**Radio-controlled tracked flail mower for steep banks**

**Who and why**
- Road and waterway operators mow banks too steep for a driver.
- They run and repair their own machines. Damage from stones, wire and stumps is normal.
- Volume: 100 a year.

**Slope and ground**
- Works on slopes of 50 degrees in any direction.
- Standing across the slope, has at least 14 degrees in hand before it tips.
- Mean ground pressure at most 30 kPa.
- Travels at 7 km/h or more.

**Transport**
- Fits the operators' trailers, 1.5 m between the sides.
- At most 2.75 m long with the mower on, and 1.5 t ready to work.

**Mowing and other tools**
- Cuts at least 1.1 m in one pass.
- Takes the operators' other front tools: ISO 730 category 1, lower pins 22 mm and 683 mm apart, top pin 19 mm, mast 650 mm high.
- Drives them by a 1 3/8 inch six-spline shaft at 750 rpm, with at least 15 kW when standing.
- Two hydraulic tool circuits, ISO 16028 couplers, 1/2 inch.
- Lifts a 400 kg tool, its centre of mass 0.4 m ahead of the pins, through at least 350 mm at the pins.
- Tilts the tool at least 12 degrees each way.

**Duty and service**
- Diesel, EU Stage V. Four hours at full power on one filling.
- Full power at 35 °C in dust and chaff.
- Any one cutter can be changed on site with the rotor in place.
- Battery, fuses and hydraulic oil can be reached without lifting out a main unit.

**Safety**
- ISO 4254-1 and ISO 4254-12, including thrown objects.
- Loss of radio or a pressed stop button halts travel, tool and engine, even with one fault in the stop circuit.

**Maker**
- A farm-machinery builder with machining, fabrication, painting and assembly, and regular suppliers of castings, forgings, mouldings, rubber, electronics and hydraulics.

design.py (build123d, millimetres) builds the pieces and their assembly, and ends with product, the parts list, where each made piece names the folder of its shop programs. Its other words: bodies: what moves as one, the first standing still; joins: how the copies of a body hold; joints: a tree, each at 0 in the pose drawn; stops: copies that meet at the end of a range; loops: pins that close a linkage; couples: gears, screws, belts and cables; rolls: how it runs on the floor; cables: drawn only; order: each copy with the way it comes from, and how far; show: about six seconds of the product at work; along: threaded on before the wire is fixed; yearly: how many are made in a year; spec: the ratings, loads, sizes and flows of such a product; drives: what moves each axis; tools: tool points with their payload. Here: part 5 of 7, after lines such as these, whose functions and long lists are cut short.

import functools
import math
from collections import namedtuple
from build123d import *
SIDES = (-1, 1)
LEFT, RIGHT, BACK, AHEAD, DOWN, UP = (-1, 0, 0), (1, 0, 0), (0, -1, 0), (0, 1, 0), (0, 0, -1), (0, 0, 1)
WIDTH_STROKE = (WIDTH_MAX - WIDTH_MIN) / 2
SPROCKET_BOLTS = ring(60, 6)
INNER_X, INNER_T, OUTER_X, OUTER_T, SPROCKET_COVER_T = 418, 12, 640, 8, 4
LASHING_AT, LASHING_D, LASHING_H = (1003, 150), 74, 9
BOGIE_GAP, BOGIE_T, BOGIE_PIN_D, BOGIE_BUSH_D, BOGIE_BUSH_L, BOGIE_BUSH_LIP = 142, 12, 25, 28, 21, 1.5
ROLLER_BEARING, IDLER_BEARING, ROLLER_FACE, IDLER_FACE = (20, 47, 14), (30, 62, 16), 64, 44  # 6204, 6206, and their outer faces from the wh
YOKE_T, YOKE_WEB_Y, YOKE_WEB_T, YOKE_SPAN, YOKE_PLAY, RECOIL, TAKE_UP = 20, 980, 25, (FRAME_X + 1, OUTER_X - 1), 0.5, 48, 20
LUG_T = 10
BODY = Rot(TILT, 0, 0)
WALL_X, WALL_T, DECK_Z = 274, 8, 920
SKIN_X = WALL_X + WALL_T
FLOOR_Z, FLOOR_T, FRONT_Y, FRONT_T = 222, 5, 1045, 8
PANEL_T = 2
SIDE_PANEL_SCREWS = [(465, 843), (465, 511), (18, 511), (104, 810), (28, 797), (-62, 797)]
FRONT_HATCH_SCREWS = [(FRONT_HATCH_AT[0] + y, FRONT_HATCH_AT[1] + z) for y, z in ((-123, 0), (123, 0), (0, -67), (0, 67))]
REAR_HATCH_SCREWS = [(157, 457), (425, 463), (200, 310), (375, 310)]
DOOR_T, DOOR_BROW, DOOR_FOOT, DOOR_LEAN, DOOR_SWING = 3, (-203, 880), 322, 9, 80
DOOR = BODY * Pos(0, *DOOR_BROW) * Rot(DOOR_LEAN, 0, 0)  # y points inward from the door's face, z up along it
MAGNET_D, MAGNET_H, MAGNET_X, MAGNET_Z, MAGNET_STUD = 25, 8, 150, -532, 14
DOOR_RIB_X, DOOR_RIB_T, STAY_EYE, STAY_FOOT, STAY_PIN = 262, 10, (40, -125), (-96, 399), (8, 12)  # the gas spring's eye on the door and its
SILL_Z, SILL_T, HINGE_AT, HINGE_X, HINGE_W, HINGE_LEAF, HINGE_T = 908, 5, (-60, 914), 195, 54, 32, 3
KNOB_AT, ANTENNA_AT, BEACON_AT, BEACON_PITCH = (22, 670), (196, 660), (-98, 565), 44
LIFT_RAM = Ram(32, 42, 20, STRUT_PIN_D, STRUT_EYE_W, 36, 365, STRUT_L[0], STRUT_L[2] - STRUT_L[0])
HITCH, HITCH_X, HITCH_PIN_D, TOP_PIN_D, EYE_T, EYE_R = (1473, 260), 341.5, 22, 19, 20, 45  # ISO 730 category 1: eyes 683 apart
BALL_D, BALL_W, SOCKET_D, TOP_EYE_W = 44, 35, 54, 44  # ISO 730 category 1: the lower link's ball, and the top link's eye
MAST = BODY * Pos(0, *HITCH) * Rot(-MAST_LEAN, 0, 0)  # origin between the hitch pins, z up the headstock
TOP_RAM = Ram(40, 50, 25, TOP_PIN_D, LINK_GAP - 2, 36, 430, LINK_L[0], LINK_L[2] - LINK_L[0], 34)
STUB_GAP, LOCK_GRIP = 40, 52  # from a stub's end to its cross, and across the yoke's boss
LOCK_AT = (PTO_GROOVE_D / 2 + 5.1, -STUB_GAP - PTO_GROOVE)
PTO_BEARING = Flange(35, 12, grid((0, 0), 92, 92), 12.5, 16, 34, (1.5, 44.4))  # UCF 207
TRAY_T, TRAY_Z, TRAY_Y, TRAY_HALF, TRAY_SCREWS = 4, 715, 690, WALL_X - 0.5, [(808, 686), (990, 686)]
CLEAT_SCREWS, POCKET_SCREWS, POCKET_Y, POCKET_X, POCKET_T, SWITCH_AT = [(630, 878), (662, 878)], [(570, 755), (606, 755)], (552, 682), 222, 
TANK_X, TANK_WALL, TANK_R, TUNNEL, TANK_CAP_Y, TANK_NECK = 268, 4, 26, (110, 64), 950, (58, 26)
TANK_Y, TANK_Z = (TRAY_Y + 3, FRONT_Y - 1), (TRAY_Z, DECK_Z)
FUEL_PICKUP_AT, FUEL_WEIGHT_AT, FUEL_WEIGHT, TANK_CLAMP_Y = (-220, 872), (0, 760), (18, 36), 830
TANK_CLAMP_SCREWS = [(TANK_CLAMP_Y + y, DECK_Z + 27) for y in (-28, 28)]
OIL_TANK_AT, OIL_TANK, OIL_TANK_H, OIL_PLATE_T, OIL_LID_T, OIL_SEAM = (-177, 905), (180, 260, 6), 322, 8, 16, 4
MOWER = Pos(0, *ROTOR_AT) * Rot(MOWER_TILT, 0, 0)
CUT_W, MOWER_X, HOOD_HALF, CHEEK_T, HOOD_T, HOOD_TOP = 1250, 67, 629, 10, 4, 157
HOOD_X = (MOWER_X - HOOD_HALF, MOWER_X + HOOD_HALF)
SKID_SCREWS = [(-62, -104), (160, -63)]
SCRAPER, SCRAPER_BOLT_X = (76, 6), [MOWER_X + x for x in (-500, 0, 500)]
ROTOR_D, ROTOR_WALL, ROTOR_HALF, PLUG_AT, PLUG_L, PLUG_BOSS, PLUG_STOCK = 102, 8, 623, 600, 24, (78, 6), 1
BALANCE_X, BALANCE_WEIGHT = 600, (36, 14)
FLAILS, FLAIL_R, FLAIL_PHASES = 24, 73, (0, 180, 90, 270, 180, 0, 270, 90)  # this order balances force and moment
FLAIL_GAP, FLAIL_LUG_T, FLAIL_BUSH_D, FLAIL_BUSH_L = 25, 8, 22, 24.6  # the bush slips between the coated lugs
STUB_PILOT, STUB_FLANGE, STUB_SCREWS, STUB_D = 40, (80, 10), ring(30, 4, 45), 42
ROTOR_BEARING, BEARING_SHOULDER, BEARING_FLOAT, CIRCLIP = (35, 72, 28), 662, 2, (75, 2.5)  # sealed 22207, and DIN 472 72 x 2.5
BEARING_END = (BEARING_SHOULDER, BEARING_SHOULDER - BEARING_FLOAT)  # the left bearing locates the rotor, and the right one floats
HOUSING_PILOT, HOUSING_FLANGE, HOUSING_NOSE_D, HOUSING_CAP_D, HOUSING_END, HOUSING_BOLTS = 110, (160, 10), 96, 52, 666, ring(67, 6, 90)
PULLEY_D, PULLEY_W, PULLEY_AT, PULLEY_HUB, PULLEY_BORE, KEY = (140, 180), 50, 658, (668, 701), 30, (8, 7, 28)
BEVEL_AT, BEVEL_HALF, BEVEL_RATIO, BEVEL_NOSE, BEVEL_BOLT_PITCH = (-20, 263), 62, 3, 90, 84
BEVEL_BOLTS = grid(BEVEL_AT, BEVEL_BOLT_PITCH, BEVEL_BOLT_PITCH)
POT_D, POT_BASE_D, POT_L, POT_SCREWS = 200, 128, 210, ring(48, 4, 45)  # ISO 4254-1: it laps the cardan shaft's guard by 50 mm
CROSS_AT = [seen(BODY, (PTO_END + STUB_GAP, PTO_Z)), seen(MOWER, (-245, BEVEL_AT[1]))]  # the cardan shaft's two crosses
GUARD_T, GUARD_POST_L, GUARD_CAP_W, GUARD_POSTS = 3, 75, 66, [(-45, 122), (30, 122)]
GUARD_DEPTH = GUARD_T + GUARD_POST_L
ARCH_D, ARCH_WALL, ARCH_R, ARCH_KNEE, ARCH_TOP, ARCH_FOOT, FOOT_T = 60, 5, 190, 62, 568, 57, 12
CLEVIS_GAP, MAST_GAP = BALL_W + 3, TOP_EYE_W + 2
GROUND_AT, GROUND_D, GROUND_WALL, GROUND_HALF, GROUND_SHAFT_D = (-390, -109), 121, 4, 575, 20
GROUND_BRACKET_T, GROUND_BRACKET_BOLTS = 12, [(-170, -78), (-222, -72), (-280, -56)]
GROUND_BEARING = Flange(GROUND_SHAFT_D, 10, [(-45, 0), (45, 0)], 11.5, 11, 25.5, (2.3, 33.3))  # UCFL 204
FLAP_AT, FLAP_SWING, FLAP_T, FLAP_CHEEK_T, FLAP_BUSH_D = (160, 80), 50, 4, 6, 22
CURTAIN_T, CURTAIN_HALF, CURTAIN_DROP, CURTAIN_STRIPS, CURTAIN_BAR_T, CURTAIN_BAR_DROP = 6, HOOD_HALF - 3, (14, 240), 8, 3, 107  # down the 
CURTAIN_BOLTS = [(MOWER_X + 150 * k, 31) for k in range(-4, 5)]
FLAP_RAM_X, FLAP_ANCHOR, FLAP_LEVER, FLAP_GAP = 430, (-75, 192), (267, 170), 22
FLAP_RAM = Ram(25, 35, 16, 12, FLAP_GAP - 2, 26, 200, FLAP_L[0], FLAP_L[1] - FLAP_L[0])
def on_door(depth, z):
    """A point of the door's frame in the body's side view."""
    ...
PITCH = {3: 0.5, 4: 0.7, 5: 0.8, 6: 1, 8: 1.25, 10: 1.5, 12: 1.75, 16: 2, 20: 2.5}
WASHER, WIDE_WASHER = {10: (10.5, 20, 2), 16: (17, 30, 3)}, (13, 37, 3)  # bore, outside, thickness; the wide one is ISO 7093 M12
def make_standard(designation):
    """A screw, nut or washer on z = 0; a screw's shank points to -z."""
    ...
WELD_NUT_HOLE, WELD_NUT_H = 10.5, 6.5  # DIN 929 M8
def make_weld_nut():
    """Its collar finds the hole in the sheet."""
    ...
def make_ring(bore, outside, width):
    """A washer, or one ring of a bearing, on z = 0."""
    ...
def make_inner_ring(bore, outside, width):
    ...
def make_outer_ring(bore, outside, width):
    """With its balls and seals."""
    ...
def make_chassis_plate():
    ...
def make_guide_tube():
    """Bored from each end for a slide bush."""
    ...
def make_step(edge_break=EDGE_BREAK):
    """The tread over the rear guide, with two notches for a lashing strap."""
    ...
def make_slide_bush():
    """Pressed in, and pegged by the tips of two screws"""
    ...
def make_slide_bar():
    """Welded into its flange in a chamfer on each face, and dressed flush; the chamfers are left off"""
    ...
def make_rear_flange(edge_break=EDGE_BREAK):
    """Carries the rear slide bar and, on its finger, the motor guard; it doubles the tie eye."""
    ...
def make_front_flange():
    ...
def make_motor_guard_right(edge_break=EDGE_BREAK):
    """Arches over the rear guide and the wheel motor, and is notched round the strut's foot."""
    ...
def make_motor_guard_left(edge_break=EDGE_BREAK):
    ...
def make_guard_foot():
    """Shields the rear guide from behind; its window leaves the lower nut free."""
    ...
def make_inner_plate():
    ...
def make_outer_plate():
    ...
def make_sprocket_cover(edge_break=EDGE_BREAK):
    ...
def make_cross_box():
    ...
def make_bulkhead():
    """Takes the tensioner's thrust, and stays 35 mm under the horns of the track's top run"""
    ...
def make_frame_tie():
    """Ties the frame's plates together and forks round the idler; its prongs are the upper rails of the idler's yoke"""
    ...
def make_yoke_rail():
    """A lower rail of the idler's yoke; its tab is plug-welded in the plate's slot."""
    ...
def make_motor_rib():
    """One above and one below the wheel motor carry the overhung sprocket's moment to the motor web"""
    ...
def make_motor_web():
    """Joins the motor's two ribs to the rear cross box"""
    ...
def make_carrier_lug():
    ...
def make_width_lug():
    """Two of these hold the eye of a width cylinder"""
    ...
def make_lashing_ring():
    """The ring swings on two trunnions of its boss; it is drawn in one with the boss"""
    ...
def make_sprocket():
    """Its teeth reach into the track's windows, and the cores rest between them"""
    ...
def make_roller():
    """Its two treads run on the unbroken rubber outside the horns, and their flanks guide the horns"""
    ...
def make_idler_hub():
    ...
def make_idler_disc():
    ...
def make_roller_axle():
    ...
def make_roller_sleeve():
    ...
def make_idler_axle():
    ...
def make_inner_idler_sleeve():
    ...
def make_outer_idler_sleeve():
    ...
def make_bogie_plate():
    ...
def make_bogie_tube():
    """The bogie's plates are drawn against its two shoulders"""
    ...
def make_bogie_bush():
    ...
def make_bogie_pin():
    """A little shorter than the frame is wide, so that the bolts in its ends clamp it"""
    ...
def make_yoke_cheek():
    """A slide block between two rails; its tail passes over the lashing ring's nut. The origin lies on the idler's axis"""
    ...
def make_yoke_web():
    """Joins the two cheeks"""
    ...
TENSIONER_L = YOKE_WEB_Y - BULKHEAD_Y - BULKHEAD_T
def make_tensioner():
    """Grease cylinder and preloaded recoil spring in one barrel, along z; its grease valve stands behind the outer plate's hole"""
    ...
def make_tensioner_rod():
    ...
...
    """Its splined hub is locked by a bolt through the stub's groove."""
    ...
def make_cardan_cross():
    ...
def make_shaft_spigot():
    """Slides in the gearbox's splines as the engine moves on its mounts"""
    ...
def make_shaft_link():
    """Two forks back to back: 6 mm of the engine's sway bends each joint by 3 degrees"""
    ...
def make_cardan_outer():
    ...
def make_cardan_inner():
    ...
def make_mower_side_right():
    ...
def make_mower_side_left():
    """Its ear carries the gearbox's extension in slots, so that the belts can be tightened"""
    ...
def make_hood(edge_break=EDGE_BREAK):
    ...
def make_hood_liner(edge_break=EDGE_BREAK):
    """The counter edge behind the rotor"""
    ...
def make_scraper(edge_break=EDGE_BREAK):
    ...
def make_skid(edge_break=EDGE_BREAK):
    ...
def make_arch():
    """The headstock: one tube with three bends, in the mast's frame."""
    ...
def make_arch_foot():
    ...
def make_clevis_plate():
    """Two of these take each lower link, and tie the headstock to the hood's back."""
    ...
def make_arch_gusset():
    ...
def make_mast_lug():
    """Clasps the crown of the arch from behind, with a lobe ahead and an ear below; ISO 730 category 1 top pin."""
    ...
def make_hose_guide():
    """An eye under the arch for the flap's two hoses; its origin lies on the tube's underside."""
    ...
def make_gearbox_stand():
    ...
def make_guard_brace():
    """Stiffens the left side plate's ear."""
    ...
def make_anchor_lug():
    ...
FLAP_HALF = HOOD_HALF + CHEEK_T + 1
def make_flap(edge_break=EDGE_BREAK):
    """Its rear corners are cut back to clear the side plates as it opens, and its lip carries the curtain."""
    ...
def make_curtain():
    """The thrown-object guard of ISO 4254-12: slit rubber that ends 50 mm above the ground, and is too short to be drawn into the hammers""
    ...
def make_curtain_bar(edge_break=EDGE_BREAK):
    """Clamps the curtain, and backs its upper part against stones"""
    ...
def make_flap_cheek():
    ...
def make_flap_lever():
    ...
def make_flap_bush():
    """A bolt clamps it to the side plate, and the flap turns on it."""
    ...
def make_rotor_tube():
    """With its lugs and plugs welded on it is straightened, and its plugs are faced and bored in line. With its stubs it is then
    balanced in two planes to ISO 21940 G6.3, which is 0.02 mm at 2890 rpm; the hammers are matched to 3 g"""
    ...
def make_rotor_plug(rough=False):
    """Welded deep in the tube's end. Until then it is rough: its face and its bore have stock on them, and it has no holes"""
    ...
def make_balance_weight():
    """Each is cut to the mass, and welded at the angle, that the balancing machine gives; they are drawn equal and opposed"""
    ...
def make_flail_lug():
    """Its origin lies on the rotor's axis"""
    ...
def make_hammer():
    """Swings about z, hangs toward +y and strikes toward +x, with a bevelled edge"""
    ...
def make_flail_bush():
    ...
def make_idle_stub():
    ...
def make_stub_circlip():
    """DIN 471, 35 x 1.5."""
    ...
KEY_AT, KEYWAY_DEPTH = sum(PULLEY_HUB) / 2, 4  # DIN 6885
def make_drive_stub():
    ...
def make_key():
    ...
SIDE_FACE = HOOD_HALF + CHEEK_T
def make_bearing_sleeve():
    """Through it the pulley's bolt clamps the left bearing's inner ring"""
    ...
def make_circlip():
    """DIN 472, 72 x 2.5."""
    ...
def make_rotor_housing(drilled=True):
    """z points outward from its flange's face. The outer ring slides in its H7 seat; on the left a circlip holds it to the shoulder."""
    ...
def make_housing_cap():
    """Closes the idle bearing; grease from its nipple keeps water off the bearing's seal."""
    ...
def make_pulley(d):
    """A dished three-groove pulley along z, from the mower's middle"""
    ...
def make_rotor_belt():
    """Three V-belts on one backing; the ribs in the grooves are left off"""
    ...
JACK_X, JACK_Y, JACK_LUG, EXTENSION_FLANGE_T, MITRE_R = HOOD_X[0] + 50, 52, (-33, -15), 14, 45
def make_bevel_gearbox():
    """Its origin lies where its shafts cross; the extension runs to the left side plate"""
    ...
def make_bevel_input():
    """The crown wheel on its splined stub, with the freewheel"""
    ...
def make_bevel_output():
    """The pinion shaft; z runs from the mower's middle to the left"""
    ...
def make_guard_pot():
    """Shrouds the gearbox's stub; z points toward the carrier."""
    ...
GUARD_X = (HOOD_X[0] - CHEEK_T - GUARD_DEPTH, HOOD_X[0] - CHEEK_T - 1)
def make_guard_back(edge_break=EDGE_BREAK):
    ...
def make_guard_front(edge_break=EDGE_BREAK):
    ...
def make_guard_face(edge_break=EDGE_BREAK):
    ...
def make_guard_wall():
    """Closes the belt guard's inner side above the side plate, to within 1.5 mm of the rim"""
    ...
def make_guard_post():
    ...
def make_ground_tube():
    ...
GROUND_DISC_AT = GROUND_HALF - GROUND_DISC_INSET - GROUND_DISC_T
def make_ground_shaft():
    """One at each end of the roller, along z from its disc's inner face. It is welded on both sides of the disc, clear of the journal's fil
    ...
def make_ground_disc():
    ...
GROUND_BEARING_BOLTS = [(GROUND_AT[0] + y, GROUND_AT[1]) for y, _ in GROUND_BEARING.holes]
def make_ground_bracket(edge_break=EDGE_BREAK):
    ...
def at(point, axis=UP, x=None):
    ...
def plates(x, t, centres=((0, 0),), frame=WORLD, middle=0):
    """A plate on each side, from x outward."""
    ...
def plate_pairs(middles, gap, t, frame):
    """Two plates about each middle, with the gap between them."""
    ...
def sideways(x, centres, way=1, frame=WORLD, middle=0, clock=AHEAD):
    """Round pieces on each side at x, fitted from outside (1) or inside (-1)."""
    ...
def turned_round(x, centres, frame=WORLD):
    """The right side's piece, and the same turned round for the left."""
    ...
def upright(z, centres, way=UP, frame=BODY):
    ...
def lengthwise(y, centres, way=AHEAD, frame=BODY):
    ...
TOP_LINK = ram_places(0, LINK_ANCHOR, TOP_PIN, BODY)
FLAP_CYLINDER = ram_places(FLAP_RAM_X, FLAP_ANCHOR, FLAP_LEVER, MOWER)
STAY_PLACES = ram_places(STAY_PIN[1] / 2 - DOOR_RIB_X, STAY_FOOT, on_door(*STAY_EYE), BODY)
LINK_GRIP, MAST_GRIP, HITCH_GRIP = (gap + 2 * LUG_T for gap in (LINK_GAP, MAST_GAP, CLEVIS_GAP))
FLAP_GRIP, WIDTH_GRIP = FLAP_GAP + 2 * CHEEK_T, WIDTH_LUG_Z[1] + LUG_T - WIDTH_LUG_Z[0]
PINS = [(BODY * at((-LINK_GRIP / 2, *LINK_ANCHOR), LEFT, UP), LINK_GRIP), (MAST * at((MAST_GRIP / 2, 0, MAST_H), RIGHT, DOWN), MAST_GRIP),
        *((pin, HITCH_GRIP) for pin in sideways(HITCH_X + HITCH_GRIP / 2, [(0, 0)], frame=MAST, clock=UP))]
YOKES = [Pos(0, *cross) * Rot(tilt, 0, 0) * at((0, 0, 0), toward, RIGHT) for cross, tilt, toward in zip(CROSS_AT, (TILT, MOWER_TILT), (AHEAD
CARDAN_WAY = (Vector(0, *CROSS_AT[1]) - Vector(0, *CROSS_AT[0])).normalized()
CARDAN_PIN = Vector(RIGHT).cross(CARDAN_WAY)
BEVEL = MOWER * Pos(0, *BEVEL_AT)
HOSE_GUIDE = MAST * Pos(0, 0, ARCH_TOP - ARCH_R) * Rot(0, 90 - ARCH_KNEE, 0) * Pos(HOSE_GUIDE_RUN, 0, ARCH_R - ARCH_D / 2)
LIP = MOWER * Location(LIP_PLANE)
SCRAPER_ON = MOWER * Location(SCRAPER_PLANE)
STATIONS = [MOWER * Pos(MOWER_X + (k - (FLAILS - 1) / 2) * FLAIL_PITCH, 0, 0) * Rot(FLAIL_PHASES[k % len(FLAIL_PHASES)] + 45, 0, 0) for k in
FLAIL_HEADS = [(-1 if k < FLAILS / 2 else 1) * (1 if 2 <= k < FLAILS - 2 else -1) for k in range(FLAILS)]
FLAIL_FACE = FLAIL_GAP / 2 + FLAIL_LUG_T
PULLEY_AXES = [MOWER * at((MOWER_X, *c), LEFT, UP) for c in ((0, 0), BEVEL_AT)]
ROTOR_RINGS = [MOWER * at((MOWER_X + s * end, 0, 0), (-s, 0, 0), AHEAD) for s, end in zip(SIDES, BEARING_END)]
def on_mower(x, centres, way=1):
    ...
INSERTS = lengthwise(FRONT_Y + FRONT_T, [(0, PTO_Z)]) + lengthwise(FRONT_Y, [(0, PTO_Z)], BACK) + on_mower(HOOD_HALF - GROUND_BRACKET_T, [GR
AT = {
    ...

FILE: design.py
    "Fuel boss": lengthwise(TANK_Y[0], [FUEL_PICKUP_AT], BACK),
    "Fuel pickup": lengthwise(TANK_Y[0] - 6, [FUEL_PICKUP_AT], BACK),
    "Pickup weight": upright(TRAY_Z + TANK_WALL + FUEL_WEIGHT[0] / 2, [FUEL_WEIGHT_AT]),
    "Tank clamp": turned_round(WALL_X, [(TANK_CLAMP_Y, TANK_CLAMP_SCREWS[0][1])], BODY),
    "Tank clamp bolt": sideways(WALL_X - TRAY_T, TANK_CLAMP_SCREWS, -1, BODY),
    "Deck cover": [BODY],
    "Air cleaner": [BODY],
    "Beacon": upright(DECK_Z, [BEACON_AT]),
    "Deck screw": upright(DECK_Z - PANEL_T, DECK_SCREWS, DOWN),
    "Star knob": upright(DECK_Z, [KNOB_AT]),
    "Antenna": upright(DECK_Z - PANEL_T, [ANTENNA_AT]),
    "Fixed leaf": [BODY * Pos(s * HINGE_X, *HINGE_AT) for s in SIDES],
    "Moving leaf": [BODY * Pos(s * HINGE_X, *HINGE_AT) for s in SIDES],
    "Sill screw": upright(SILL_Z + HINGE_T, hinge_holes(1)),
    "Door screw": upright(SILL_Z + HINGE_T, hinge_holes(-1)),
    "Door": [BODY],
    "Door rib": plates(DOOR_RIB_X, DOOR_RIB_T, frame=DOOR),
    "Stay barrel": STAY_PLACES[:1],
    "Stay rod": STAY_PLACES[1:],
    "Stay screw": sideways(DOOR_RIB_X, [STAY_FOOT, on_door(*STAY_EYE)], -1, BODY)[:2],
    "Screen": [DOOR],
    "Edge trim": [DOOR],
    "Door magnet": lengthwise(DOOR_T + MAGNET_H, [(s * MAGNET_X, MAGNET_Z) for s in SIDES], BACK, DOOR),
    "Side panel left": [BODY * Pos(-SKIN_X, 0, 0)],
    "Side panel right": [BODY * Pos(SKIN_X, 0, 0)],
    "Front hatch": plates(SKIN_X, PANEL_T, frame=BODY),
    "Rear hatch": plates(SKIN_X, PANEL_T, frame=BODY),
    "Panel screw": sideways(SKIN_X + PANEL_T, SIDE_PANEL_SCREWS + FRONT_HATCH_SCREWS, frame=BODY),
    "Hatch screw": sideways(SKIN_X + PANEL_T, REAR_HATCH_SCREWS, frame=BODY),
    # hitch and cardan shaft
    "Top link barrel": TOP_LINK[:1],
    "Top link rod": TOP_LINK[1:],
    "Anchor pin": [PINS[0][0]],
    "Top pin": [PINS[1][0]],
    "Hitch pin": [pin for pin, _ in PINS[2:]],
    "Pin washer": [pin * at((0, 0, -grip), DOWN) for pin, grip in PINS],
    "Pin nut": [pin * at((0, 0, -grip - WIDE_WASHER[2]), DOWN) for pin, grip in PINS],
    "Cardan yoke": YOKES,
    "Lock bolt": [yoke * at((LOCK_GRIP / 2, *LOCK_AT), RIGHT) for yoke in YOKES],
    "Lock nut": [yoke * at((-LOCK_GRIP / 2, *LOCK_AT), LEFT) for yoke in YOKES],
    "Cardan cross": [at((0, *c), CARDAN_WAY, RIGHT) for c in CROSS_AT],
    "Cardan outer": [at((0, *CROSS_AT[0]), -CARDAN_WAY, CARDAN_PIN)],
    "Cardan inner": [at((0, *CROSS_AT[1]), CARDAN_WAY, CARDAN_PIN)],
    # mower
    "Hood": [MOWER],
    "Hood liner": [MOWER],
    "Mower side left": [MOWER * Pos(HOOD_X[0] - CHEEK_T, 0, 0)],
    "Mower side right": [MOWER * Pos(HOOD_X[1], 0, 0)],
    "Guard brace": [MOWER * Pos(0, BEVEL_AT[0] - 72, 0)],
    "Clevis plate": plate_pairs([-HITCH_X, HITCH_X], CLEVIS_GAP, LUG_T, MOWER),
    "Arch foot": upright(ARCH_FOOT - FOOT_T, [(s * HITCH_X, 0) for s in SIDES], frame=MAST),
    "Arch": [MAST],
    "Arch gusset": plates(HITCH_X - LUG_T / 2, LUG_T, frame=MOWER),
    "Mast lug": plate_pairs([0], MAST_GAP, LUG_T, MAST),
    "Hose guide": [HOSE_GUIDE],
    "Gearbox stand": [MOWER * Pos(BEVEL_HALF, 0, 0)],
    "Anchor lug": plate_pairs([FLAP_RAM_X], FLAP_GAP, CHEEK_T, MOWER),
    "Scraper": [SCRAPER_ON],
    "Scraper bolt": upright(SCRAPER[1], [(x, 0) for x in SCRAPER_BOLT_X], frame=SCRAPER_ON),
    "Skid": plates(SIDE_FACE, CHEEK_T, frame=MOWER, middle=MOWER_X),
    "Skid screw": on_mower(SIDE_FACE + CHEEK_T, SKID_SCREWS),
    "Rotor tube": [MOWER * Pos(MOWER_X, 0, 0)],
    "Rotor plug": on_mower(PLUG_AT, [(0, 0)]),
    "Balance weight": [MOWER * Pos(MOWER_X + s * (BALANCE_X + FLAIL_LUG_T / 2) - FLAIL_LUG_T / 2, 0, 0) * Rot(phase + 45 + a, 0, 0)
                       for s, phase in zip(SIDES, (FLAIL_PHASES[0], FLAIL_PHASES[-1])) for a in (-90, 90)],
    "Flail lug": [p for station in STATIONS for p in plates(FLAIL_GAP / 2, FLAIL_LUG_T, frame=station)],
    "Hammer": [station * at((0, 0, FLAIL_R), LEFT, BACK) for station in STATIONS],
    "Flail bush": [station * at((0, 0, FLAIL_R), RIGHT, AHEAD) for station in STATIONS],
    "Flail bolt": [station * at((s * FLAIL_FACE, 0, FLAIL_R), (s, 0, 0), AHEAD) for station, s in zip(STATIONS, FLAIL_HEADS)],
    "Flail nut": [station * at((-s * FLAIL_FACE, 0, FLAIL_R), (-s, 0, 0), AHEAD) for station, s in zip(STATIONS, FLAIL_HEADS)],
    "Drive stub": [PULLEY_AXES[0] * Pos(0, 0, PLUG_AT)],
    "Idle stub": on_mower(PLUG_AT, [(0, 0)])[1:],
    "Stub screw": on_mower(PLUG_AT + STUB_FLANGE[1], STUB_SCREWS),
    "Rotor housing": on_mower(SIDE_FACE, [(0, 0)]),
    "Rotor inner ring": ROTOR_RINGS,
    "Rotor outer ring": ROTOR_RINGS,
    "Circlip": [ROTOR_RINGS[0] * Pos(0, 0, ROTOR_BEARING[2])],
    "Stub circlip": on_mower(BEARING_END[1], [(0, 0)])[1:],
    "Bearing sleeve": [PULLEY_AXES[0] * Pos(0, 0, BEARING_END[0])],
    "Housing bolt": on_mower(SIDE_FACE + HOUSING_FLANGE[1], HOUSING_BOLTS),
    "Housing cap": on_mower(HOUSING_END, [(0, 0)])[1:],
    "Bevel gearbox": [BEVEL],
    "Bevel input": [BEVEL],
    "Bevel output": PULLEY_AXES[1:],
    "Gearbox bolt": [MOWER * at((x, *c), way, AHEAD) for x, way in ((HOOD_X[0] - CHEEK_T - GUARD_T, LEFT), (BEVEL_HALF + LUG_T, RIGHT)) for c in BEVEL_BOLTS],
    "Jack bolt": [MOWER * Pos(JACK_X, BEVEL_AT[0] + JACK_Y, HOOD_TOP + 120)],
    "Jack nut": [BEVEL * Pos(JACK_X, JACK_Y, JACK_LUG[1])],
    "Guard pot": lengthwise(-BEVEL_NOSE, [(0, 0)], BACK, BEVEL),
    "Pot bolt": lengthwise(-BEVEL_NOSE - 3, POT_SCREWS, BACK, BEVEL),
    "Key": [axis * Pos(0, 0, KEY_AT) for axis in PULLEY_AXES],
    "Rotor pulley": PULLEY_AXES[:1],
    "Drive pulley": PULLEY_AXES[1:],
    "Pulley washer": [axis * Pos(0, 0, PULLEY_HUB[1]) for axis in PULLEY_AXES],
    "Pulley bolt": [axis * Pos(0, 0, PULLEY_HUB[1] + 3) for axis in PULLEY_AXES],
    "Rotor belt": [MOWER],
    "Guard wall": [MOWER * Pos(HOOD_X[0] - CHEEK_T - GUARD_T, 0, 0)],
    "Guard post": on_mower(SIDE_FACE + GUARD_T, GUARD_POSTS)[:2],
    "Guard back": [MOWER],
    "Guard front": [MOWER],
    "Guard face": [MOWER * Pos(GUARD_X[0] - GUARD_T, 0, 0)],
    "Guard bolt": on_mower(SIDE_FACE + GUARD_DEPTH + GUARD_T, GUARD_POSTS)[:2],
    "Ground tube": [MOWER * Pos(MOWER_X, *GROUND_AT)],
    "Ground shaft": on_mower(GROUND_DISC_AT, [GROUND_AT]),
    "Ground disc": on_mower(GROUND_DISC_AT, [GROUND_AT]),
    "Ground bracket": plates(HOOD_HALF - GROUND_BRACKET_T, GROUND_BRACKET_T, frame=MOWER, middle=MOWER_X),
    "Ground bracket bolt": on_mower(SIDE_FACE, GROUND_BRACKET_BOLTS),
    "Ground bearing housing": INSERTS[2:],
    "Ground bearing insert": INSERTS[2:],
    "Collar screw": [insert * at((0, unit.bore / 2 + 6, collar_screw_z(unit)), AHEAD) for insert, unit in zip(INSERTS, [PTO_BEARING] * 2 + [GROUND_BEARING] * 2)],
    "Ground bearing bolt": on_mower(HOOD_HALF - GROUND_BRACKET_T - GROUND_BEARING.plate, GROUND_BEARING_BOLTS, -1),
    "Flap": [MOWER],
    "Flap cheek": plates(FLAP_HALF, FLAP_CHEEK_T, frame=MOWER, middle=MOWER_X),
    "Flap lever": plate_pairs([FLAP_RAM_X], FLAP_GAP, CHEEK_T, MOWER),
    "Curtain": [LIP * Pos(0, 0, -FLAP_T - CURTAIN_T)],
    "Curtain bar": [LIP * Pos(0, 0, -FLAP_T - CURTAIN_T - CURTAIN_BAR_T)],
    "Curtain screw": upright(0, CURTAIN_BOLTS, frame=LIP),
    "Flap bush": on_mower(SIDE_FACE, [FLAP_AT]),
    "Flap bolt": on_mower(SIDE_FACE + FLAP_CHEEK_T + 6, [FLAP_AT]),
    "Flap barrel": FLAP_CYLINDER[:1],
    "Flap rod": FLAP_CYLINDER[1:],
    "Flap pin": [MOWER * at((FLAP_RAM_X + FLAP_GRIP / 2, *c), RIGHT) for c in (FLAP_ANCHOR, FLAP_LEVER)],
}


def behind(screw, grip):
    """A nut on each copy of the screw, behind what it grips."""
    return [place * at((0, 0, -grip), DOWN, RIGHT) for place in AT[screw]]


AT |= {
    "Width pin nut": behind("Width pin", WIDTH_GRIP),
    "Lashing nut": behind("Lashing bolt", LASHING_H + OUTER_T),
    "Bogie stop nut": behind("Bogie stop", BOGIE_T),
    "PTO bearing nut": behind("PTO bearing bolt", 2 * PTO_BEARING.plate + FRONT_T),
    "Shaft nut": behind("Shaft bolt", LOCK_GRIP),
    "Oil tank nut": behind("Oil tank bolt", OIL_PLATE_T + FLOOR_T),
    "Hose block nut": behind("Hose block bolt", 10 + FLOOR_T),
    "Coupler nut": behind("Coupler", FRONT_T),
    "Pocket nut": behind("Pocket bolt", WALL_T + POCKET_T),
    "Cleat nut": behind("Cleat bolt", WALL_T + TRAY_T),
    "Tray nut": behind("Tray screw", SKIN_X - TRAY_HALF + TRAY_T) + behind("Star knob", PANEL_T + TRAY_T),
    "Antenna nut": behind("Antenna", TRAY_T),
    "Door nut": behind("Door screw", HINGE_T + DOOR_T),
    "Magnet nut": behind("Door magnet", FLOOR_T),
    "Scraper nut": behind("Scraper bolt", SCRAPER[1] + HOOD_T),
    "Flap nut": behind("Flap bolt", FLAP_CHEEK_T + 6 + CHEEK_T),
    "Curtain nut": behind("Curtain screw", FLAP_T + CURTAIN_T + CURTAIN_BAR_T),
    "Flap pin nut": behind("Flap pin", FLAP_GRIP),
}

# Screws that have no lock nut are set with thread locker, which also seals the two in the oil tank's lid.
STANDARD = {
    "Bush screw": "ISO7380 M6x8", "Width barrel bolt": "ISO4017 M10x30", "Pivot pin bolt": "ISO4017 M10x25", "Lower strut washer": "ISO7089 M16",
    "Lower strut bolt": "ISO4017 M16x50", "Width pin nut": "ISO7040 M12", "Rear slide bolt": "ISO4017 M12x40", "Rear slide nut": "ISO7040 M12",
    "Front slide bolt": "ISO4017 M12x25", "Lashing bolt": "ISO4017 M12x35", "Lashing nut": "ISO7040 M12", "Motor bolt": "ISO4017 M12x30", "Sprocket bolt": "ISO4017 M12x35",
    "Sprocket cover screw": "ISO7380 M8x12", "Roller bolt": "ISO4017 M10x25", "Bogie stop": "ISO4762 M20x30", "Bogie stop nut": "ISO4035 M20", "Bogie bolt": "ISO4017 M12x20",
    "Idler disc bolt": "ISO4017 M10x30", "Idler screw": "ISO4762 M12x35", "Tensioner bolt": "ISO4017 M16x45", "Yoke bolt": "ISO4017 M16x45",

    "Pivot housing bolt": "ISO4017 M8x20", "Strut plate bolt": "ISO4017 M8x20", "Upper strut bolt": "ISO4017 M16x90", "Upper strut washer": "ISO7089 M16",
    "Upper strut nut": "ISO7040 M16", "Engine bracket bolt": "ISO4017 M10x20", "Engine bolt": "ISO4017 M10x25", "Bell bolt": "ISO4017 M10x30",
    "Pump bolt": "ISO4017 M10x25", "Gear pump bolt": "ISO4017 M8x25", "Silencer bolt": "ISO4017 M8x20", "Cooler bolt": "ISO4017 M8x16",
    "Fan guard screw": "ISO7380 M6x12", "PTO bearing bolt": "ISO4017 M12x60", "PTO bearing nut": "ISO7040 M12", "Oil tank bolt": "ISO4017 M8x25",
    "Oil tank nut": "ISO7040 M8", "Oil filter bolt": "ISO4017 M8x25", "Hose block bolt": "ISO4017 M8x25", "Hose block nut": "ISO7040 M8",
    "Valve block bolt": "ISO4017 M8x20", "Coupler nut": "ISO4035 M20", "Battery bolt": "ISO4017 M8x16", "Service screw": "ISO7380 M8x10",
    "Fuse box screw": "ISO7380 M6x16", "Pocket bolt": "ISO4017 M8x20", "Tray screw": "ISO7380 M8x20", "Cleat bolt": "ISO4017 M8x20",
    "Board screw": "ISO4762 M3x8", "Lid screw": "ISO4762 M4x12", "Box screw": "ISO4762 M4x8", "Tank clamp bolt": "ISO4017 M8x12", "Deck screw": "ISO7380 M6x16",
    "Antenna nut": "ISO7040 M6", "Sill screw": "ISO7380 M5x12", "Door screw": "ISO7380 M5x16", "Door nut": "ISO7040 M5",
    "Magnet nut": "ISO7040 M6", "Panel screw": "ISO7380 M8x10", "Hatch screw": "ISO7380 M8x10",
    "Scraper bolt": "ISO4017 M8x20", "Scraper nut": "ISO7040 M8", "Skid screw": "ISO7380 M8x20", "Flail bolt": "ISO4017 M16x65", "Flail nut": "ISO7040 M16",
    "Stub screw": "ISO4762 M10x30", "Housing bolt": "ISO4017 M10x20", "Gearbox bolt": "ISO4017 M10x25", "Jack bolt": "ISO4017 M12x120", "Jack nut": "ISO4032 M12",
    "Pot bolt": "ISO4017 M8x16", "Pulley bolt": "ISO4017 M12x20", "Guard bolt": "ISO4017 M10x16", "Ground bracket bolt": "ISO4017 M12x25",
    "Ground bearing bolt": "ISO4017 M10x25", "Flap bolt": "ISO4017 M12x40", "Flap nut": "ISO7040 M12", "Flap pin nut": "ISO7040 M10", "Pin nut": "ISO7040 M12",
    "Lock bolt": "ISO4017 M10x70", "Lock nut": "ISO7040 M10", "Collar screw": "ISO4026 M6x6", "Curtain screw": "ISO7380 M8x25", "Curtain nut": "ISO7040 M8",
    "Shaft bolt": "ISO4017 M10x70", "Shaft nut": "ISO7040 M10", "Shield screw": "ISO4762 M4x6", "Wall bolt": "ISO4017 M10x16", "Wall washer": "ISO7089 M10",
}


def standing(name, piece=None):
    """The copies of a piece, each in its place; a standard part is known by its name."""
    piece = piece or make_standard(STANDARD[name])
    return [place * piece for place in AT[name]]


if __name__ == "__main__":
    assembly = Compound(children=[
        *standing("Chassis plate", make_chassis_plate()),  # Chassis plate
        *standing("Guide tube", make_guide_tube()),  # Guide tube
        *standing("Step", make_step()),  # Step
        *standing("Slide bush", make_slide_bush()),  # Slide bush
        *standing("Bush screw"),  # Bush screw
        *standing("Width barrel", make_width_barrel()),  # Width barrel
        *standing("Width barrel bolt"),  # Width barrel bolt
        *standing("Pivot pin", make_pivot_pin()),  # Pivot pin
        *standing("Pivot pin bolt"),  # Pivot pin bolt
        *standing("Grease nipple", make_grease_nipple()),  # Grease nipple
        *standing("Lower strut boss", make_lower_strut_boss()),  # Lower strut boss
        *standing("Lower strut washer"),  # Lower strut washer
        *standing("Lower strut bolt"),  # Lower strut bolt
        *standing("Inner plate", make_inner_plate()),  # Inner plate
        *standing("Outer plate", make_outer_plate()),  # Outer plate
        *standing("Cross box", make_cross_box()),  # Cross box
        *standing("Bulkhead", make_bulkhead()),  # Bulkhead
        *standing("Frame tie", make_frame_tie()),  # Frame tie
        *standing("Yoke rail", make_yoke_rail()),  # Yoke rail
        *standing("Motor rib", make_motor_rib()),  # Motor rib
        *standing("Motor web", make_motor_web()),  # Motor web
        *standing("Carrier lug", make_carrier_lug()),  # Carrier lug
        *standing("Width lug", make_width_lug()),  # Width lug
        *standing("Width rod", make_width_rod()),  # Width rod
        *standing("Width pin", make_hitch_pin(16, WIDTH_GRIP)),  # Width pin
        *standing("Slide bar", make_slide_bar()),  # Slide bar
        *standing("Rear flange", make_rear_flange()),  # Rear flange
        *standing("Front flange", make_front_flange()),  # Front flange
        *standing("Motor guard left", make_motor_guard_left()),  # Motor guard left
        *standing("Motor guard right", make_motor_guard_right()),  # Motor guard right
        *standing("Guard foot", make_guard_foot()),  # Guard foot
        *standing("Rear slide bolt"),  # Rear slide bolt
        *standing("Rear slide nut"),  # Rear slide nut
        *standing("Front slide bolt"),  # Front slide bolt
        *standing("Lashing ring", make_lashing_ring()),  # Lashing ring
        *standing("Lashing bolt"),  # Lashing bolt
        *standing("Lashing nut"),  # Lashing nut
        *standing("Wheel motor", make_wheel_motor()),  # Wheel motor
        *standing("Wheel hub", make_wheel_hub()),  # Wheel hub
        *standing("Motor bolt"),  # Motor bolt
        *standing("Sprocket", make_sprocket()),  # Sprocket
        *standing("Sprocket bolt"),  # Sprocket bolt
        *standing("Sprocket cover", make_sprocket_cover()),  # Sprocket cover
        *standing("Sprocket cover screw"),  # Sprocket cover screw
        *standing("Roller", make_roller()),  # Roller
        *standing("Roller axle", make_roller_axle()),  # Roller axle
        *standing("Roller inner ring", make_inner_ring(*ROLLER_BEARING)),  # Roller inner ring
        *standing("Roller outer ring", make_outer_ring(*ROLLER_BEARING)),  # Roller outer ring
        *standing("Roller sleeve", make_roller_sleeve()),  # Roller sleeve
        *standing("Roller bolt"),  # Roller bolt
        *standing("Bogie plate", make_bogie_plate()),  # Bogie plate
        *standing("Bogie tube", make_bogie_tube()),  # Bogie tube
        *standing("Bogie bush", make_bogie_bush()),  # Bogie bush
        *standing("Bogie stop"),  # Bogie stop
        *standing("Bogie stop nut"),  # Bogie stop nut
        *standing("Bogie pin", make_bogie_pin()),  # Bogie pin
        *standing("Bogie washer", make_ring(*WIDE_WASHER)),  # Bogie washer
        *standing("Bogie bolt"),  # Bogie bolt
        *standing("Idler hub", make_idler_hub()),  # Idler hub
        *standing("Idler disc", make_idler_disc()),  # Idler disc
        *standing("Idler disc bolt"),  # Idler disc bolt
        *standing("Idler axle", make_idler_axle()),  # Idler axle
        *standing("Idler inner ring", make_inner_ring(*IDLER_BEARING)),  # Idler inner ring
        *standing("Idler outer ring", make_outer_ring(*IDLER_BEARING)),  # Idler outer ring
        *standing("Inner idler sleeve", make_inner_idler_sleeve()),  # Inner idler sleeve
        *standing("Outer idler sleeve", make_outer_idler_sleeve()),  # Outer idler sleeve
        *standing("Idler screw"),  # Idler screw
        *standing("Yoke cheek", make_yoke_cheek()),  # Yoke cheek
        *standing("Yoke web", make_yoke_web()),  # Yoke web
        *standing("Tensioner", make_tensioner()),  # Tensioner
        *standing("Tensioner rod", make_tensioner_rod()),  # Tensioner rod
        *standing("Tensioner bolt"),  # Tensioner bolt
        *standing("Yoke bolt"),  # Yoke bolt
        *standing("Carrier stud", make_carrier_stud()),  # Carrier stud
        *standing("Carrier roller", make_carrier_roller()),  # Carrier roller
        *standing("Track", make_track()),  # Track
        *standing("Side wall", make_side_wall()),  # Side wall
        *standing("Floor", make_floor()),  # Floor
        *standing("Front wall", make_front_wall()),  # Front wall
        *standing("Wall rib", make_wall_rib()),  # Wall rib
        *standing("Wall web", make_wall_web()),  # Wall web
        *standing("Wall washer"),  # Wall washer
        *standing("Wall bolt"),  # Wall bolt
        *standing("PTO shield", make_pto_shield()),  # PTO shield
        *standing("Sill", make_sill()),  # Sill
        *standing("Hinge pad", make_hinge_pad()),  # Hinge pad
        *standing("Cooler baffle", make_cooler_baffle()),  # Cooler baffle
        *standing("Baffle grommet", make_baffle_grommet()),  # Baffle grommet
        *standing("Stay boss", make_stay_boss()),  # Stay boss
        *standing("Floor grommet", make_floor_grommet()),  # Floor grommet
        *standing("Wall grommet", make_wall_grommet()),  # Wall grommet
        *standing("Link lug", make_link_lug()),  # Link lug
        *standing("Cooler lug", make_cooler_lug()),  # Cooler lug
        *standing("Hitch arm", make_hitch_arm()),  # Hitch arm
        *standing("Hitch beam", make_hitch_beam()),  # Hitch beam
        *standing("Hitch eye", make_hitch_eye()),  # Hitch eye
        *standing("Hitch ball", make_hitch_ball()),  # Hitch ball
        *standing("Chain post", make_chain_post()),  # Chain post
        *standing("Pivot housing", make_pivot_housing()),  # Pivot housing
        *standing("Pivot housing bolt"),  # Pivot housing bolt
        *standing("Pivot bush", make_pivot_bush()),  # Pivot bush
        *standing("Strut plate", make_strut_plate()),  # Strut plate
        *standing("Strut plate bolt"),  # Strut plate bolt
        *standing("Upper strut boss", make_upper_strut_boss()),  # Upper strut boss
        *standing("Upper strut bolt"),  # Upper strut bolt
        *standing("Upper strut washer"),  # Upper strut washer
        *standing("Upper strut nut"),  # Upper strut nut
        *standing("Strut barrel", make_barrel(LIFT_RAM)),  # Strut barrel
        *standing("Strut rod", make_piston_rod(LIFT_RAM)),  # Strut rod
        *standing("Engine bracket", make_engine_bracket()),  # Engine bracket
        *standing("Engine bracket bolt"),  # Engine bracket bolt
        *standing("Engine mount", make_engine_mount()),  # Engine mount
        *standing("Engine bolt"),  # Engine bolt
        *standing("Engine", make_engine()),  # Engine
        *standing("Crankshaft", make_crankshaft()),  # Crankshaft
        *standing("Fan", make_fan()),  # Fan
        *standing("Fan belt", make_fan_belt()),  # Fan belt
        *standing("PTO gearbox", make_pto_gearbox()),  # PTO gearbox
        *standing("PTO pinion", make_pto_pinion()),  # PTO pinion
        *standing("PTO wheel", make_pto_wheel()),  # PTO wheel
        *standing("Bell bolt"),  # Bell bolt
        *standing("Drive pump", make_drive_pump()),  # Drive pump
        *standing("Pump shaft", make_pump_shaft()),  # Pump shaft
        *standing("Pump cover", make_pump_cover()),  # Pump cover
        *standing("Pump bolt"),  # Pump bolt
        *standing("Gear pump", make_gear_pump()),  # Gear pump
        *standing("Gear pump bolt"),  # Gear pump bolt
        *standing("Silencer", make_silencer()),  # Silencer
        *standing("Silencer bolt"),  # Silencer bolt
        *standing("Cooler", make_cooler()),  # Cooler
        *standing("Cooler bolt"),  # Cooler bolt
        *standing("Fan guard", make_fan_guard()),  # Fan guard
        *standing("Fan guard screw"),  # Fan guard screw
        *standing("PTO shaft", make_pto_shaft()),  # PTO shaft
        *standing("Shaft spigot", make_shaft_spigot()),  # Shaft spigot
        *standing("Shaft cross", make_cardan_cross()),  # Shaft cross
        *standing("Shaft link", make_shaft_link()),  # Shaft link
        *standing("Shaft yoke", make_cardan_yoke()),  # Shaft yoke
        *standing("Shaft bolt"),  # Shaft bolt
        *standing("Shaft nut"),  # Shaft nut
        *standing("PTO bearing housing", make_flange_housing(PTO_BEARING)),  # PTO bearing housing
        *standing("PTO bearing insert", make_bearing_insert(PTO_BEARING)),  # PTO bearing insert
        *standing("PTO bearing bolt"),  # PTO bearing bolt
        *standing("Oil tank foot", make_oil_tank_foot()),  # Oil tank foot
        *standing("Oil tank shell", make_oil_tank_shell()),  # Oil tank shell
        *standing("Oil baffle", make_oil_baffle()),  # Oil baffle
        *standing("Level glass", make_plug(16, OIL_TANK[2] + 2)),  # Level glass
        *standing("Drain plug", make_plug(12, OIL_PLATE_T)),  # Drain plug
        *standing("Oil neck", make_oil_neck()),  # Oil neck
        *standing("Oil port", make_oil_port()),  # Oil port
        *standing("Oil tank lid", make_oil_tank_lid()),  # Oil tank lid
        *standing("Oil tank bolt"),  # Oil tank bolt
        *standing("Oil filter", make_oil_filter()),  # Oil filter
        *standing("Oil filter bolt"),  # Oil filter bolt
        *standing("Oil cap", make_oil_cap()),  # Oil cap
        *standing("Hose block", make_hose_block()),  # Hose block
        *standing("Hose block bolt"),  # Hose block bolt
        *standing("Valve block", make_valve_block()),  # Valve block
        *standing("Valve block bolt"),  # Valve block bolt
        *standing("Coupler", make_coupler()),  # Coupler
        *standing("Battery frame", make_battery_frame()),  # Battery frame
        *standing("Battery", make_battery()),  # Battery
        *standing("Battery bar", make_battery_bar()),  # Battery bar
        *standing("Battery bolt"),  # Battery bolt
        *standing("Battery hatch", make_battery_hatch()),  # Battery hatch
        *standing("Oil hatch", make_oil_hatch()),  # Oil hatch
        *standing("Service screw"),  # Service screw
        *standing("Fuse box", make_fuse_box()),  # Fuse box
        *standing("Fuse box screw"),  # Fuse box screw
        *standing("Switch pocket left", make_switch_pocket_left()),  # Switch pocket left
        *standing("Switch pocket right", make_switch_pocket_right()),  # Switch pocket right
        *standing("Pocket bolt"),  # Pocket bolt
        *standing("Stop button", make_panel_switch(40)),  # Stop button
        *standing("Isolator", make_panel_switch(34)),  # Isolator
        *standing("Tank tray", make_tank_tray()),  # Tank tray
        *standing("Tray screw"),  # Tray screw
        *standing("Deck cleat", make_deck_cleat()),  # Deck cleat
        *standing("Cleat bolt"),  # Cleat bolt
        *standing("Control box", make_control_box()),  # Control box
        *standing("Controller board", make_controller_board()),  # Controller board
        *standing("Board screw"),  # Board screw
        *standing("Control box lid", make_control_box_lid()),  # Control box lid
        *standing("Lid screw"),  # Lid screw
        *standing("Receiver", make_receiver()),  # Receiver
        *standing("Box screw"),  # Box screw
        *standing("Heat shield", make_heat_shield()),  # Heat shield
        *standing("Shield screw"),  # Shield screw
        *standing("Fuel tank", make_fuel_tank()),  # Fuel tank
        *standing("Filler neck", make_filler_neck()),  # Filler neck
        *standing("Fuel cap", make_fuel_cap()),  # Fuel cap
        *standing("Fuel boss", make_fuel_boss()),  # Fuel boss
        *standing("Pickup weight", make_pickup_weight()),  # Pickup weight
        *standing("Fuel pickup", make_fuel_pickup()),  # Fuel pickup
        *standing("Tank clamp", make_tank_clamp()),  # Tank clamp
        *standing("Tank clamp bolt"),  # Tank clamp bolt
        *standing("Deck cover", make_deck_cover()),  # Deck cover
        *standing("Air cleaner", make_air_cleaner()),  # Air cleaner
        *standing("Beacon", make_beacon()),  # Beacon
        *standing("Deck screw"),  # Deck screw
        *standing("Star knob", make_star_knob()),  # Star knob
        *standing("Antenna", make_antenna()),  # Antenna
        *standing("Fixed leaf", make_fixed_leaf()),  # Fixed leaf
        *standing("Moving leaf", make_moving_leaf()),  # Moving leaf
        *standing("Sill screw"),  # Sill screw
        *standing("Door screw"),  # Door screw
        *standing("Door", make_door()),  # Door
        *standing("Door rib", make_door_rib()),  # Door rib
        *standing("Stay barrel", make_barrel(STAY, ported=False)),  # Stay barrel
        *standing("Stay rod", make_piston_rod(STAY)),  # Stay rod
        *standing("Stay screw", make_stay_screw()),  # Stay screw
        *standing("Screen", make_screen()),  # Screen
        *standing("Edge trim", make_edge_trim()),  # Edge trim
        *standing("Door magnet", make_door_magnet()),  # Door magnet
        *standing("Side panel left", make_side_panel_left()),  # Side panel left
        *standing("Side panel right", make_side_panel_right()),  # Side panel right
        *standing("Front hatch", make_front_hatch()),  # Front hatch
        *standing("Rear hatch", make_rear_hatch()),  # Rear hatch
        *standing("Panel screw"),  # Panel screw
        *standing("Hatch screw"),  # Hatch screw
        *standing("Top link barrel", make_top_link_barrel()),  # Top link barrel
        *standing("Top link rod", make_piston_rod(TOP_RAM._replace(eye_w=TOP_EYE_W))),  # Top link rod
        *standing("Anchor pin", make_hitch_pin(TOP_PIN_D, LINK_GRIP)),  # Anchor pin
        *standing("Top pin", make_handled_pin(TOP_PIN_D, MAST_GRIP)),  # Top pin
        *standing("Hitch pin", make_hitch_pin(HITCH_PIN_D, HITCH_GRIP)),  # Hitch pin
        *standing("Pin washer", make_ring(*WIDE_WASHER)),  # Pin washer
        *standing("Pin nut"),  # Pin nut
        *standing("Cardan yoke", make_cardan_yoke()),  # Cardan yoke
        *standing("Lock bolt"),  # Lock bolt
        *standing("Lock nut"),  # Lock nut
        *standing("Cardan cross", make_cardan_cross()),  # Cardan cross
        *standing("Cardan outer", make_cardan_outer()),  # Cardan outer
        *standing("Cardan inner", make_cardan_inner()),  # Cardan inner
        *standing("Hood", make_hood()),  # Hood
        *standing("Hood liner", make_hood_liner()),  # Hood liner
        *standing("Mower side left", make_mower_side_left()),  # Mower side left
        *standing("Mower side right", make_mower_side_right()),  # Mower side right
        *standing("Guard brace", make_guard_brace()),  # Guard brace
        *standing("Clevis plate", make_clevis_plate()),  # Clevis plate
        *standing("Arch foot", make_arch_foot()),  # Arch foot
        *standing("Arch", make_arch()),  # Arch
        *standing("Arch gusset", make_arch_gusset()),  # Arch gusset
        *standing("Mast lug", make_mast_lug()),  # Mast lug
        *standing("Hose guide", make_hose_guide()),  # Hose guide
        *standing("Gearbox stand", make_gearbox_stand()),  # Gearbox stand
        *standing("Anchor lug", make_anchor_lug()),  # Anchor lug
        *standing("Scraper", make_scraper()),  # Scraper
        *standing("Scraper bolt"),  # Scraper bolt
        *standing("Skid", make_skid()),  # Skid
        *standing("Skid screw"),  # Skid screw
        *standing("Rotor tube", make_rotor_tube()),  # Rotor tube
        *standing("Rotor plug", make_rotor_plug()),  # Rotor plug
        *standing("Balance weight", make_balance_weight()),  # Balance weight
        *standing("Flail lug", make_flail_lug()),  # Flail lug
        *standing("Hammer", make_hammer()),  # Hammer
        *standing("Flail bush", make_flail_bush()),  # Flail bush
        *standing("Flail bolt"),  # Flail bolt
        *standing("Flail nut"),  # Flail nut
        *standing("Drive stub", make_drive_stub()),  # Drive stub
        *standing("Idle stub", make_idle_stub()),  # Idle stub
        *standing("Stub screw"),  # Stub screw
        *standing("Rotor housing", make_rotor_housing()),  # Rotor housing
        *standing("Rotor inner ring", make_inner_ring(*ROTOR_BEARING)),  # Rotor inner ring
        *standing("Rotor outer ring", make_outer_ring(*ROTOR_BEARING)),  # Rotor outer ring
        *standing("Circlip", make_circlip()),  # Circlip
        *standing("Stub circlip", make_stub_circlip()),  # Stub circlip
        *standing("Bearing sleeve", make_bearing_sleeve()),  # Bearing sleeve
        *standing("Housing bolt"),  # Housing bolt
        *standing("Housing cap", make_housing_cap()),  # Housing cap
        *standing("Bevel gearbox", make_bevel_gearbox()),  # Bevel gearbox
        *standing("Bevel input", make_bevel_input()),  # Bevel input
        *standing("Bevel output", make_bevel_output()),  # Bevel output
        *standing("Gearbox bolt"),  # Gearbox bolt
        *standing("Jack bolt"),  # Jack bolt
        *standing("Jack nut"),  # Jack nut
        *standing("Guard pot", make_guard_pot()),  # Guard pot
        *standing("Pot bolt"),  # Pot bolt
        *standing("Key", make_key()),  # Key
        *standing("Rotor pulley", make_pulley(PULLEY_D[0])),  # Rotor pulley
        *standing("Drive pulley", make_pulley(PULLEY_D[1])),  # Drive pulley
        *standing("Pulley washer", make_ring(*WIDE_WASHER)),  # Pulley washer
        *standing("Pulley bolt"),  # Pulley bolt
        *standing("Rotor belt", make_rotor_belt()),  # Rotor belt
        *standing("Guard wall", make_guard_wall()),  # Guard wall
        *standing("Guard post", make_guard_post()),  # Guard post
        *standing("Guard back", make_guard_back()),  # Guard back
        *standing("Guard front", make_guard_front()),  # Guard front
        *standing("Guard face", make_guard_face()),  # Guard face
        *standing("Guard bolt"),  # Guard bolt
        *standing("Ground tube", make_ground_tube()),  # Ground tube
        *standing("Ground shaft", make_ground_shaft()),  # Ground shaft
        *standing("Ground disc", make_ground_disc()),  # Ground disc
        *standing("Ground bracket", make_ground_bracket()),  # Ground bracket
        *standing("Ground bracket bolt"),  # Ground bracket bolt
        *standing("Ground bearing housing", make_flange_housing(GROUND_BEARING)),  # Ground bearing housing
        *standing("Ground bearing insert", make_bearing_insert(GROUND_BEARING)),  # Ground bearing insert
        *standing("Collar screw"),  # Collar screw
        *standing("Ground bearing bolt"),  # Ground bearing bolt
        *standing("Flap", make_flap()),  # Flap
        *standing("Flap cheek", make_flap_cheek()),  # Flap cheek
        *standing("Flap lever", make_flap_lever()),  # Flap lever
        *standing("Curtain", make_curtain()),  # Curtain
        *standing("Curtain bar", make_curtain_bar()),  # Curtain bar
        *standing("Curtain screw"),  # Curtain screw
        *standing("Curtain nut"),  # Curtain nut
        *standing("Flap bush", make_flap_bush()),  # Flap bush
        *standing("Flap bolt"),  # Flap bolt
        *standing("Flap barrel", make_barrel(FLAP_RAM)),  # Flap barrel
        *standing("Flap rod", make_piston_rod(FLAP_RAM)),  # Flap rod
        *standing("Flap pin", make_hitch_pin(FLAP_RAM.pin, FLAP_GRIP, 10)),  # Flap pin
        *standing("Width pin nut"),  # Width pin nut
        *standing("PTO bearing nut"),  # PTO bearing nut
        *standing("Oil tank nut"),  # Oil tank nut
        *standing("Hose block nut"),  # Hose block nut
        *standing("Coupler nut"),  # Coupler nut
        *standing("Pocket nut", make_weld_nut()),  # Pocket nut
        *standing("Cleat nut", make_weld_nut()),  # Cleat nut
        *standing("Tray nut", make_weld_nut()),  # Tray nut
        *standing("Antenna nut"),  # Antenna nut
        *standing("Door nut"),  # Door nut
        *standing("Magnet nut"),  # Magnet nut
        *standing("Scraper nut"),  # Scraper nut
        *standing("Flap nut"),  # Flap nut
        *standing("Flap pin nut"),  # Flap pin nut
    ])

# ---------------------------------------------------------------- the product

ORANGE, GREY, PALE, RED, GREEN = "#f2691c paint", "#3d454b paint", "#a9ada6 paint", "#d8332c paint", "#0f7a4a paint"
BLACK, ZINC, IRON, ALLOY, PLASTIC, RUBBER = "#202224 paint", "zinc steel", "#55595e paint", "aluminium", "#1c1d1f plastic", "black rubber"
S235, S355, C45, ALLOY_STEEL, WEAR = "mild steel S235", "structural steel S355", "steel C45", "alloy steel 42CrMo4", "wear steel 450 HB"
HANDS = ("left", "right")


def every(*names):
    return [f"{name}-{k + 1}" for name in names for k in range(len(AT[name]))]


def share(k, shares, *names):
    """The kth of so many equal shares of each piece's copies."""
    return [copy for name in names for copy in every(name)[k * len(AT[name]) // shares:(k + 1) * len(AT[name]) // shares]]


def place_of(copy):
    name, _, number = copy.rpartition("-")
    return AT[name][int(number) - 1]


def point(frame, *p):
    return [round(v, 4) for v in (frame * Pos(*p)).position]


def way(frame, direction):
    return [round(v, 6) for v in (frame * Pos(*direction)).position - frame.position]


def made(material, finish, *names):
    return {name: {"folder": name.lower().replace(" ", "_"), "material": material, "finish": finish} for name in names}


def bought(what, finish, kg, *threads, material="steel"):
    return {"bought": what, "finish": finish, "material": material, "grams": round(1000 * kg), **({"threads": list(threads)} if threads else {})}


def thread(d, start, direction, length, male=False, pitch=None):
    return {"male": male, "d": d, "pitch": pitch or PITCH[d], "from": list(start), "to": list(Vector(start) + Vector(direction) * length)}


def shouldered_pin(what, d, grip, kg, nut=12):
    return bought(f"{what}, {d} x {grip:.0f}, shouldered, M{nut}", ZINC, kg, thread(nut, (0, 0, -grip), DOWN, PIN_THREAD_L[nut], True), material="steel 42CrMo4")


MOTOR = "orbital wheel motor 315 cc, 250 bar, with tapered roller bearings, shaft seal and spring-applied brake"
ENGINE = "three-cylinder water-cooled diesel engine, Stage V, 18.4 kW at 3000 rpm, with electric governor, starter, 12 V 40 A alternator, reversing fan and flexible coupling"
REDUCER = "PTO gearbox 4:1, 300 Nm, with 12 V wet clutch valve and SAE A through drive"
ANGLE_DRIVE = "mower bevel gearbox 1:3, 25 kW, with freewheel and extension shaft"
CARDAN = "cardan shaft size 2, 1 3/8 inch Z6, with guard"
JOINTED_SHAFT = "short double-jointed shaft size 2, 1 3/8 inch Z6 spigot and yoke, 300 Nm"
WIDTH_CYLINDER, LIFT_CYLINDER = f"hydraulic cylinder 40/25 x {WIDTH_STROKE:.0f}, front flange, with a switch that closes at full stroke", f"hydraulic cylinder 32/20 x {LIFT_RAM.stroke:.0f}"
LINK_CYLINDER = f"hydraulic cylinder for a category 1 top link, 40/25 x {TOP_RAM.stroke:.0f}, with lock valve"
FLAP_UNIT = f"hydraulic cylinder 25/16 x {FLAP_RAM.stroke:.0f}"
GAS_SPRING = f"gas spring 8/18 x {STAY.stroke:.0f}, 200 N"
RECOIL_UNIT = f"track tensioner: grease cylinder with recoil spring, 16 kN, stroke {RECOIL + TAKE_UP}"
PUMP = "tandem closed-circuit piston pump 2 x 18 cc, 250 bar, SAE A, with charge pump and four 12 V 1.2 A control coils"
CARRIER, HINGE = "top roller for a mini undercarriage, 72 x 29, sealed, M20 x 20 stud", "butt hinge 54 x 64 with 80 degree stop"
BEARINGS = {"Roller": ("deep-groove ball bearing 6204-2RS, 20 x 47 x 14", 0.04, 0.07), "Idler": ("deep-groove ball bearing 6206-2RS, 30 x 62 x 16", 0.07, 0.13),
            "Rotor": ("sealed spherical roller bearing BS2-2207-2RS C3, 35 x 72 x 28", 0.17, 0.35)}
UCF, UCFL = "flange bearing unit UCF 207", "flange bearing unit UCFL 204"
ENCLOSURE, WIDE = "die-cast enclosure IP67, 180 x 130 x 45, with gasket and nine cable glands", "large washer ISO 7093 M12"

PIECES = {
    **made(S355, GREY, "Chassis plate", "Guide tube", "Inner plate", "Outer plate", "Cross box", "Bulkhead", "Carrier lug", "Width lug", "Rear flange", "Front flange",
           "Guard foot", "Frame tie", "Yoke rail", "Motor rib", "Motor web", "Bogie plate", "Yoke cheek", "Yoke web", "Hitch arm", "Strut plate", "Skid"),
    **made(S235, GREY, "Engine bracket", "Tank tray", "Deck cover", "Deck cleat", "Side panel left", "Side panel right",
           "Front hatch", "Rear hatch", "Oil tank foot", "Oil tank shell", "Oil tank lid", "Battery bar"),

    **made(S235, "steel", "Oil baffle"),
    **made("stainless steel 304", "stainless steel", "Heat shield"),
    **made(S235, BLACK, "Fan guard"),
    **made(S355, "#6d777a paint", "Sprocket cover"),
    **made(WEAR, "#6d777a paint", "Scraper"),
    **made(S235, PALE, "Step", "Motor guard left", "Motor guard right"),
    **made(S355, PALE, "Hitch beam", "Hitch eye", "Chain post"),
    **made(S355, ORANGE, "Side wall", "Front wall", "Wall rib", "Wall web", "Link lug", "Cooler lug", "Mower side left", "Mower side right", "Guard brace", "Clevis plate",
           "Arch foot", "Arch gusset", "Mast lug", "Hose guide", "Gearbox stand", "Anchor lug", "Rotor housing"),
    **made(S235, ORANGE, "Floor", "Battery frame", "Sill", "Hinge pad", "Cooler baffle", "Door", "Door rib", "Stay boss", "PTO shield", "Battery hatch", "Oil hatch",
           "Switch pocket left", "Switch pocket right", "Hood", "Hood liner", "Arch", "Guard back", "Guard front", "Guard face", "Guard wall"),
    **made(S235, RED, "Flap", "Flap cheek", "Flap lever"),
    **made("rubber", RUBBER, "Curtain"),
    **made(S235, GREEN, "Ground tube", "Ground disc", "Ground bracket"),
    **made(S355, GREEN, "Ground shaft"),
    **made(S355, BLACK, "Rotor tube", "Rotor plug", "Flail lug", "Balance weight"),
    **made(WEAR, BLACK, "Sprocket", "Idler disc"),
    **made(C45, BLACK, "Roller", "Idler hub"),
    **made(C45, ZINC, "Roller axle", "Roller sleeve", "Idler axle", "Inner idler sleeve", "Outer idler sleeve", "Bogie tube", "Bogie pin", "Pivot housing", "Flap bush",
           "Bearing sleeve"),
    **made(ALLOY_STEEL, ZINC, "Pivot pin", "Upper strut boss", "Lower strut boss", "Drive stub", "Idle stub"),
    **made(ALLOY_STEEL, "blackened steel", "Hammer", "Flail bush"),
    **made(S355, "chrome", "Slide bar"),
    **made(S235, ZINC, "Tank clamp", "Curtain bar"),
    **made("acetal (POM)", PLASTIC, "Slide bush"),
    **made("phosphor bronze", "bronze", "Pivot bush"),
    **made("HDPE", "#e6dfb6 plastic", "Fuel tank"),
    **made("FR4", "green", "Controller board"),
    **{name: {"bought": designation} for name, designation in STANDARD.items()},
    **{f"{wheel} {race} ring": bought(size, "steel", kg)
       for wheel, (size, *masses) in BEARINGS.items() for race, kg in zip(("inner", "outer"), masses)},
    **{name: bought("weld nut DIN 929 M8", "steel", 0.006, thread(8, (0, 0, WELD_NUT_H), DOWN, WELD_NUT_H + 1)) for name in ("Pocket nut", "Cleat nut", "Tray nut")},
    **{name: bought(WIDE, ZINC, 0.022) for name in ("Bogie washer", "Pulley washer", "Pin washer")},
    "Track": bought("rubber track 230 x 72 x 44 with steel cores and cords", "#2a2a2b rubber", 46, material="rubber"),
    "Wheel motor": bought(MOTOR, BLACK, 21),
    "Wheel hub": bought(MOTOR, BLACK, 4, *(thread(12, (*c, HUB_FACE), DOWN, 18) for c in SPROCKET_BOLTS)),
    "Tensioner": bought(RECOIL_UNIT, BLACK, 3.6, thread(16, (0, 0, 0), UP, 28)),
    "Tensioner rod": bought(RECOIL_UNIT, "chrome", 1.1, thread(16, (0, 0, TENSIONER_L), DOWN, 28)),
    "Lashing ring": bought("swivel lashing ring for an M12 bolt, 10 kN", IRON, 0.2),
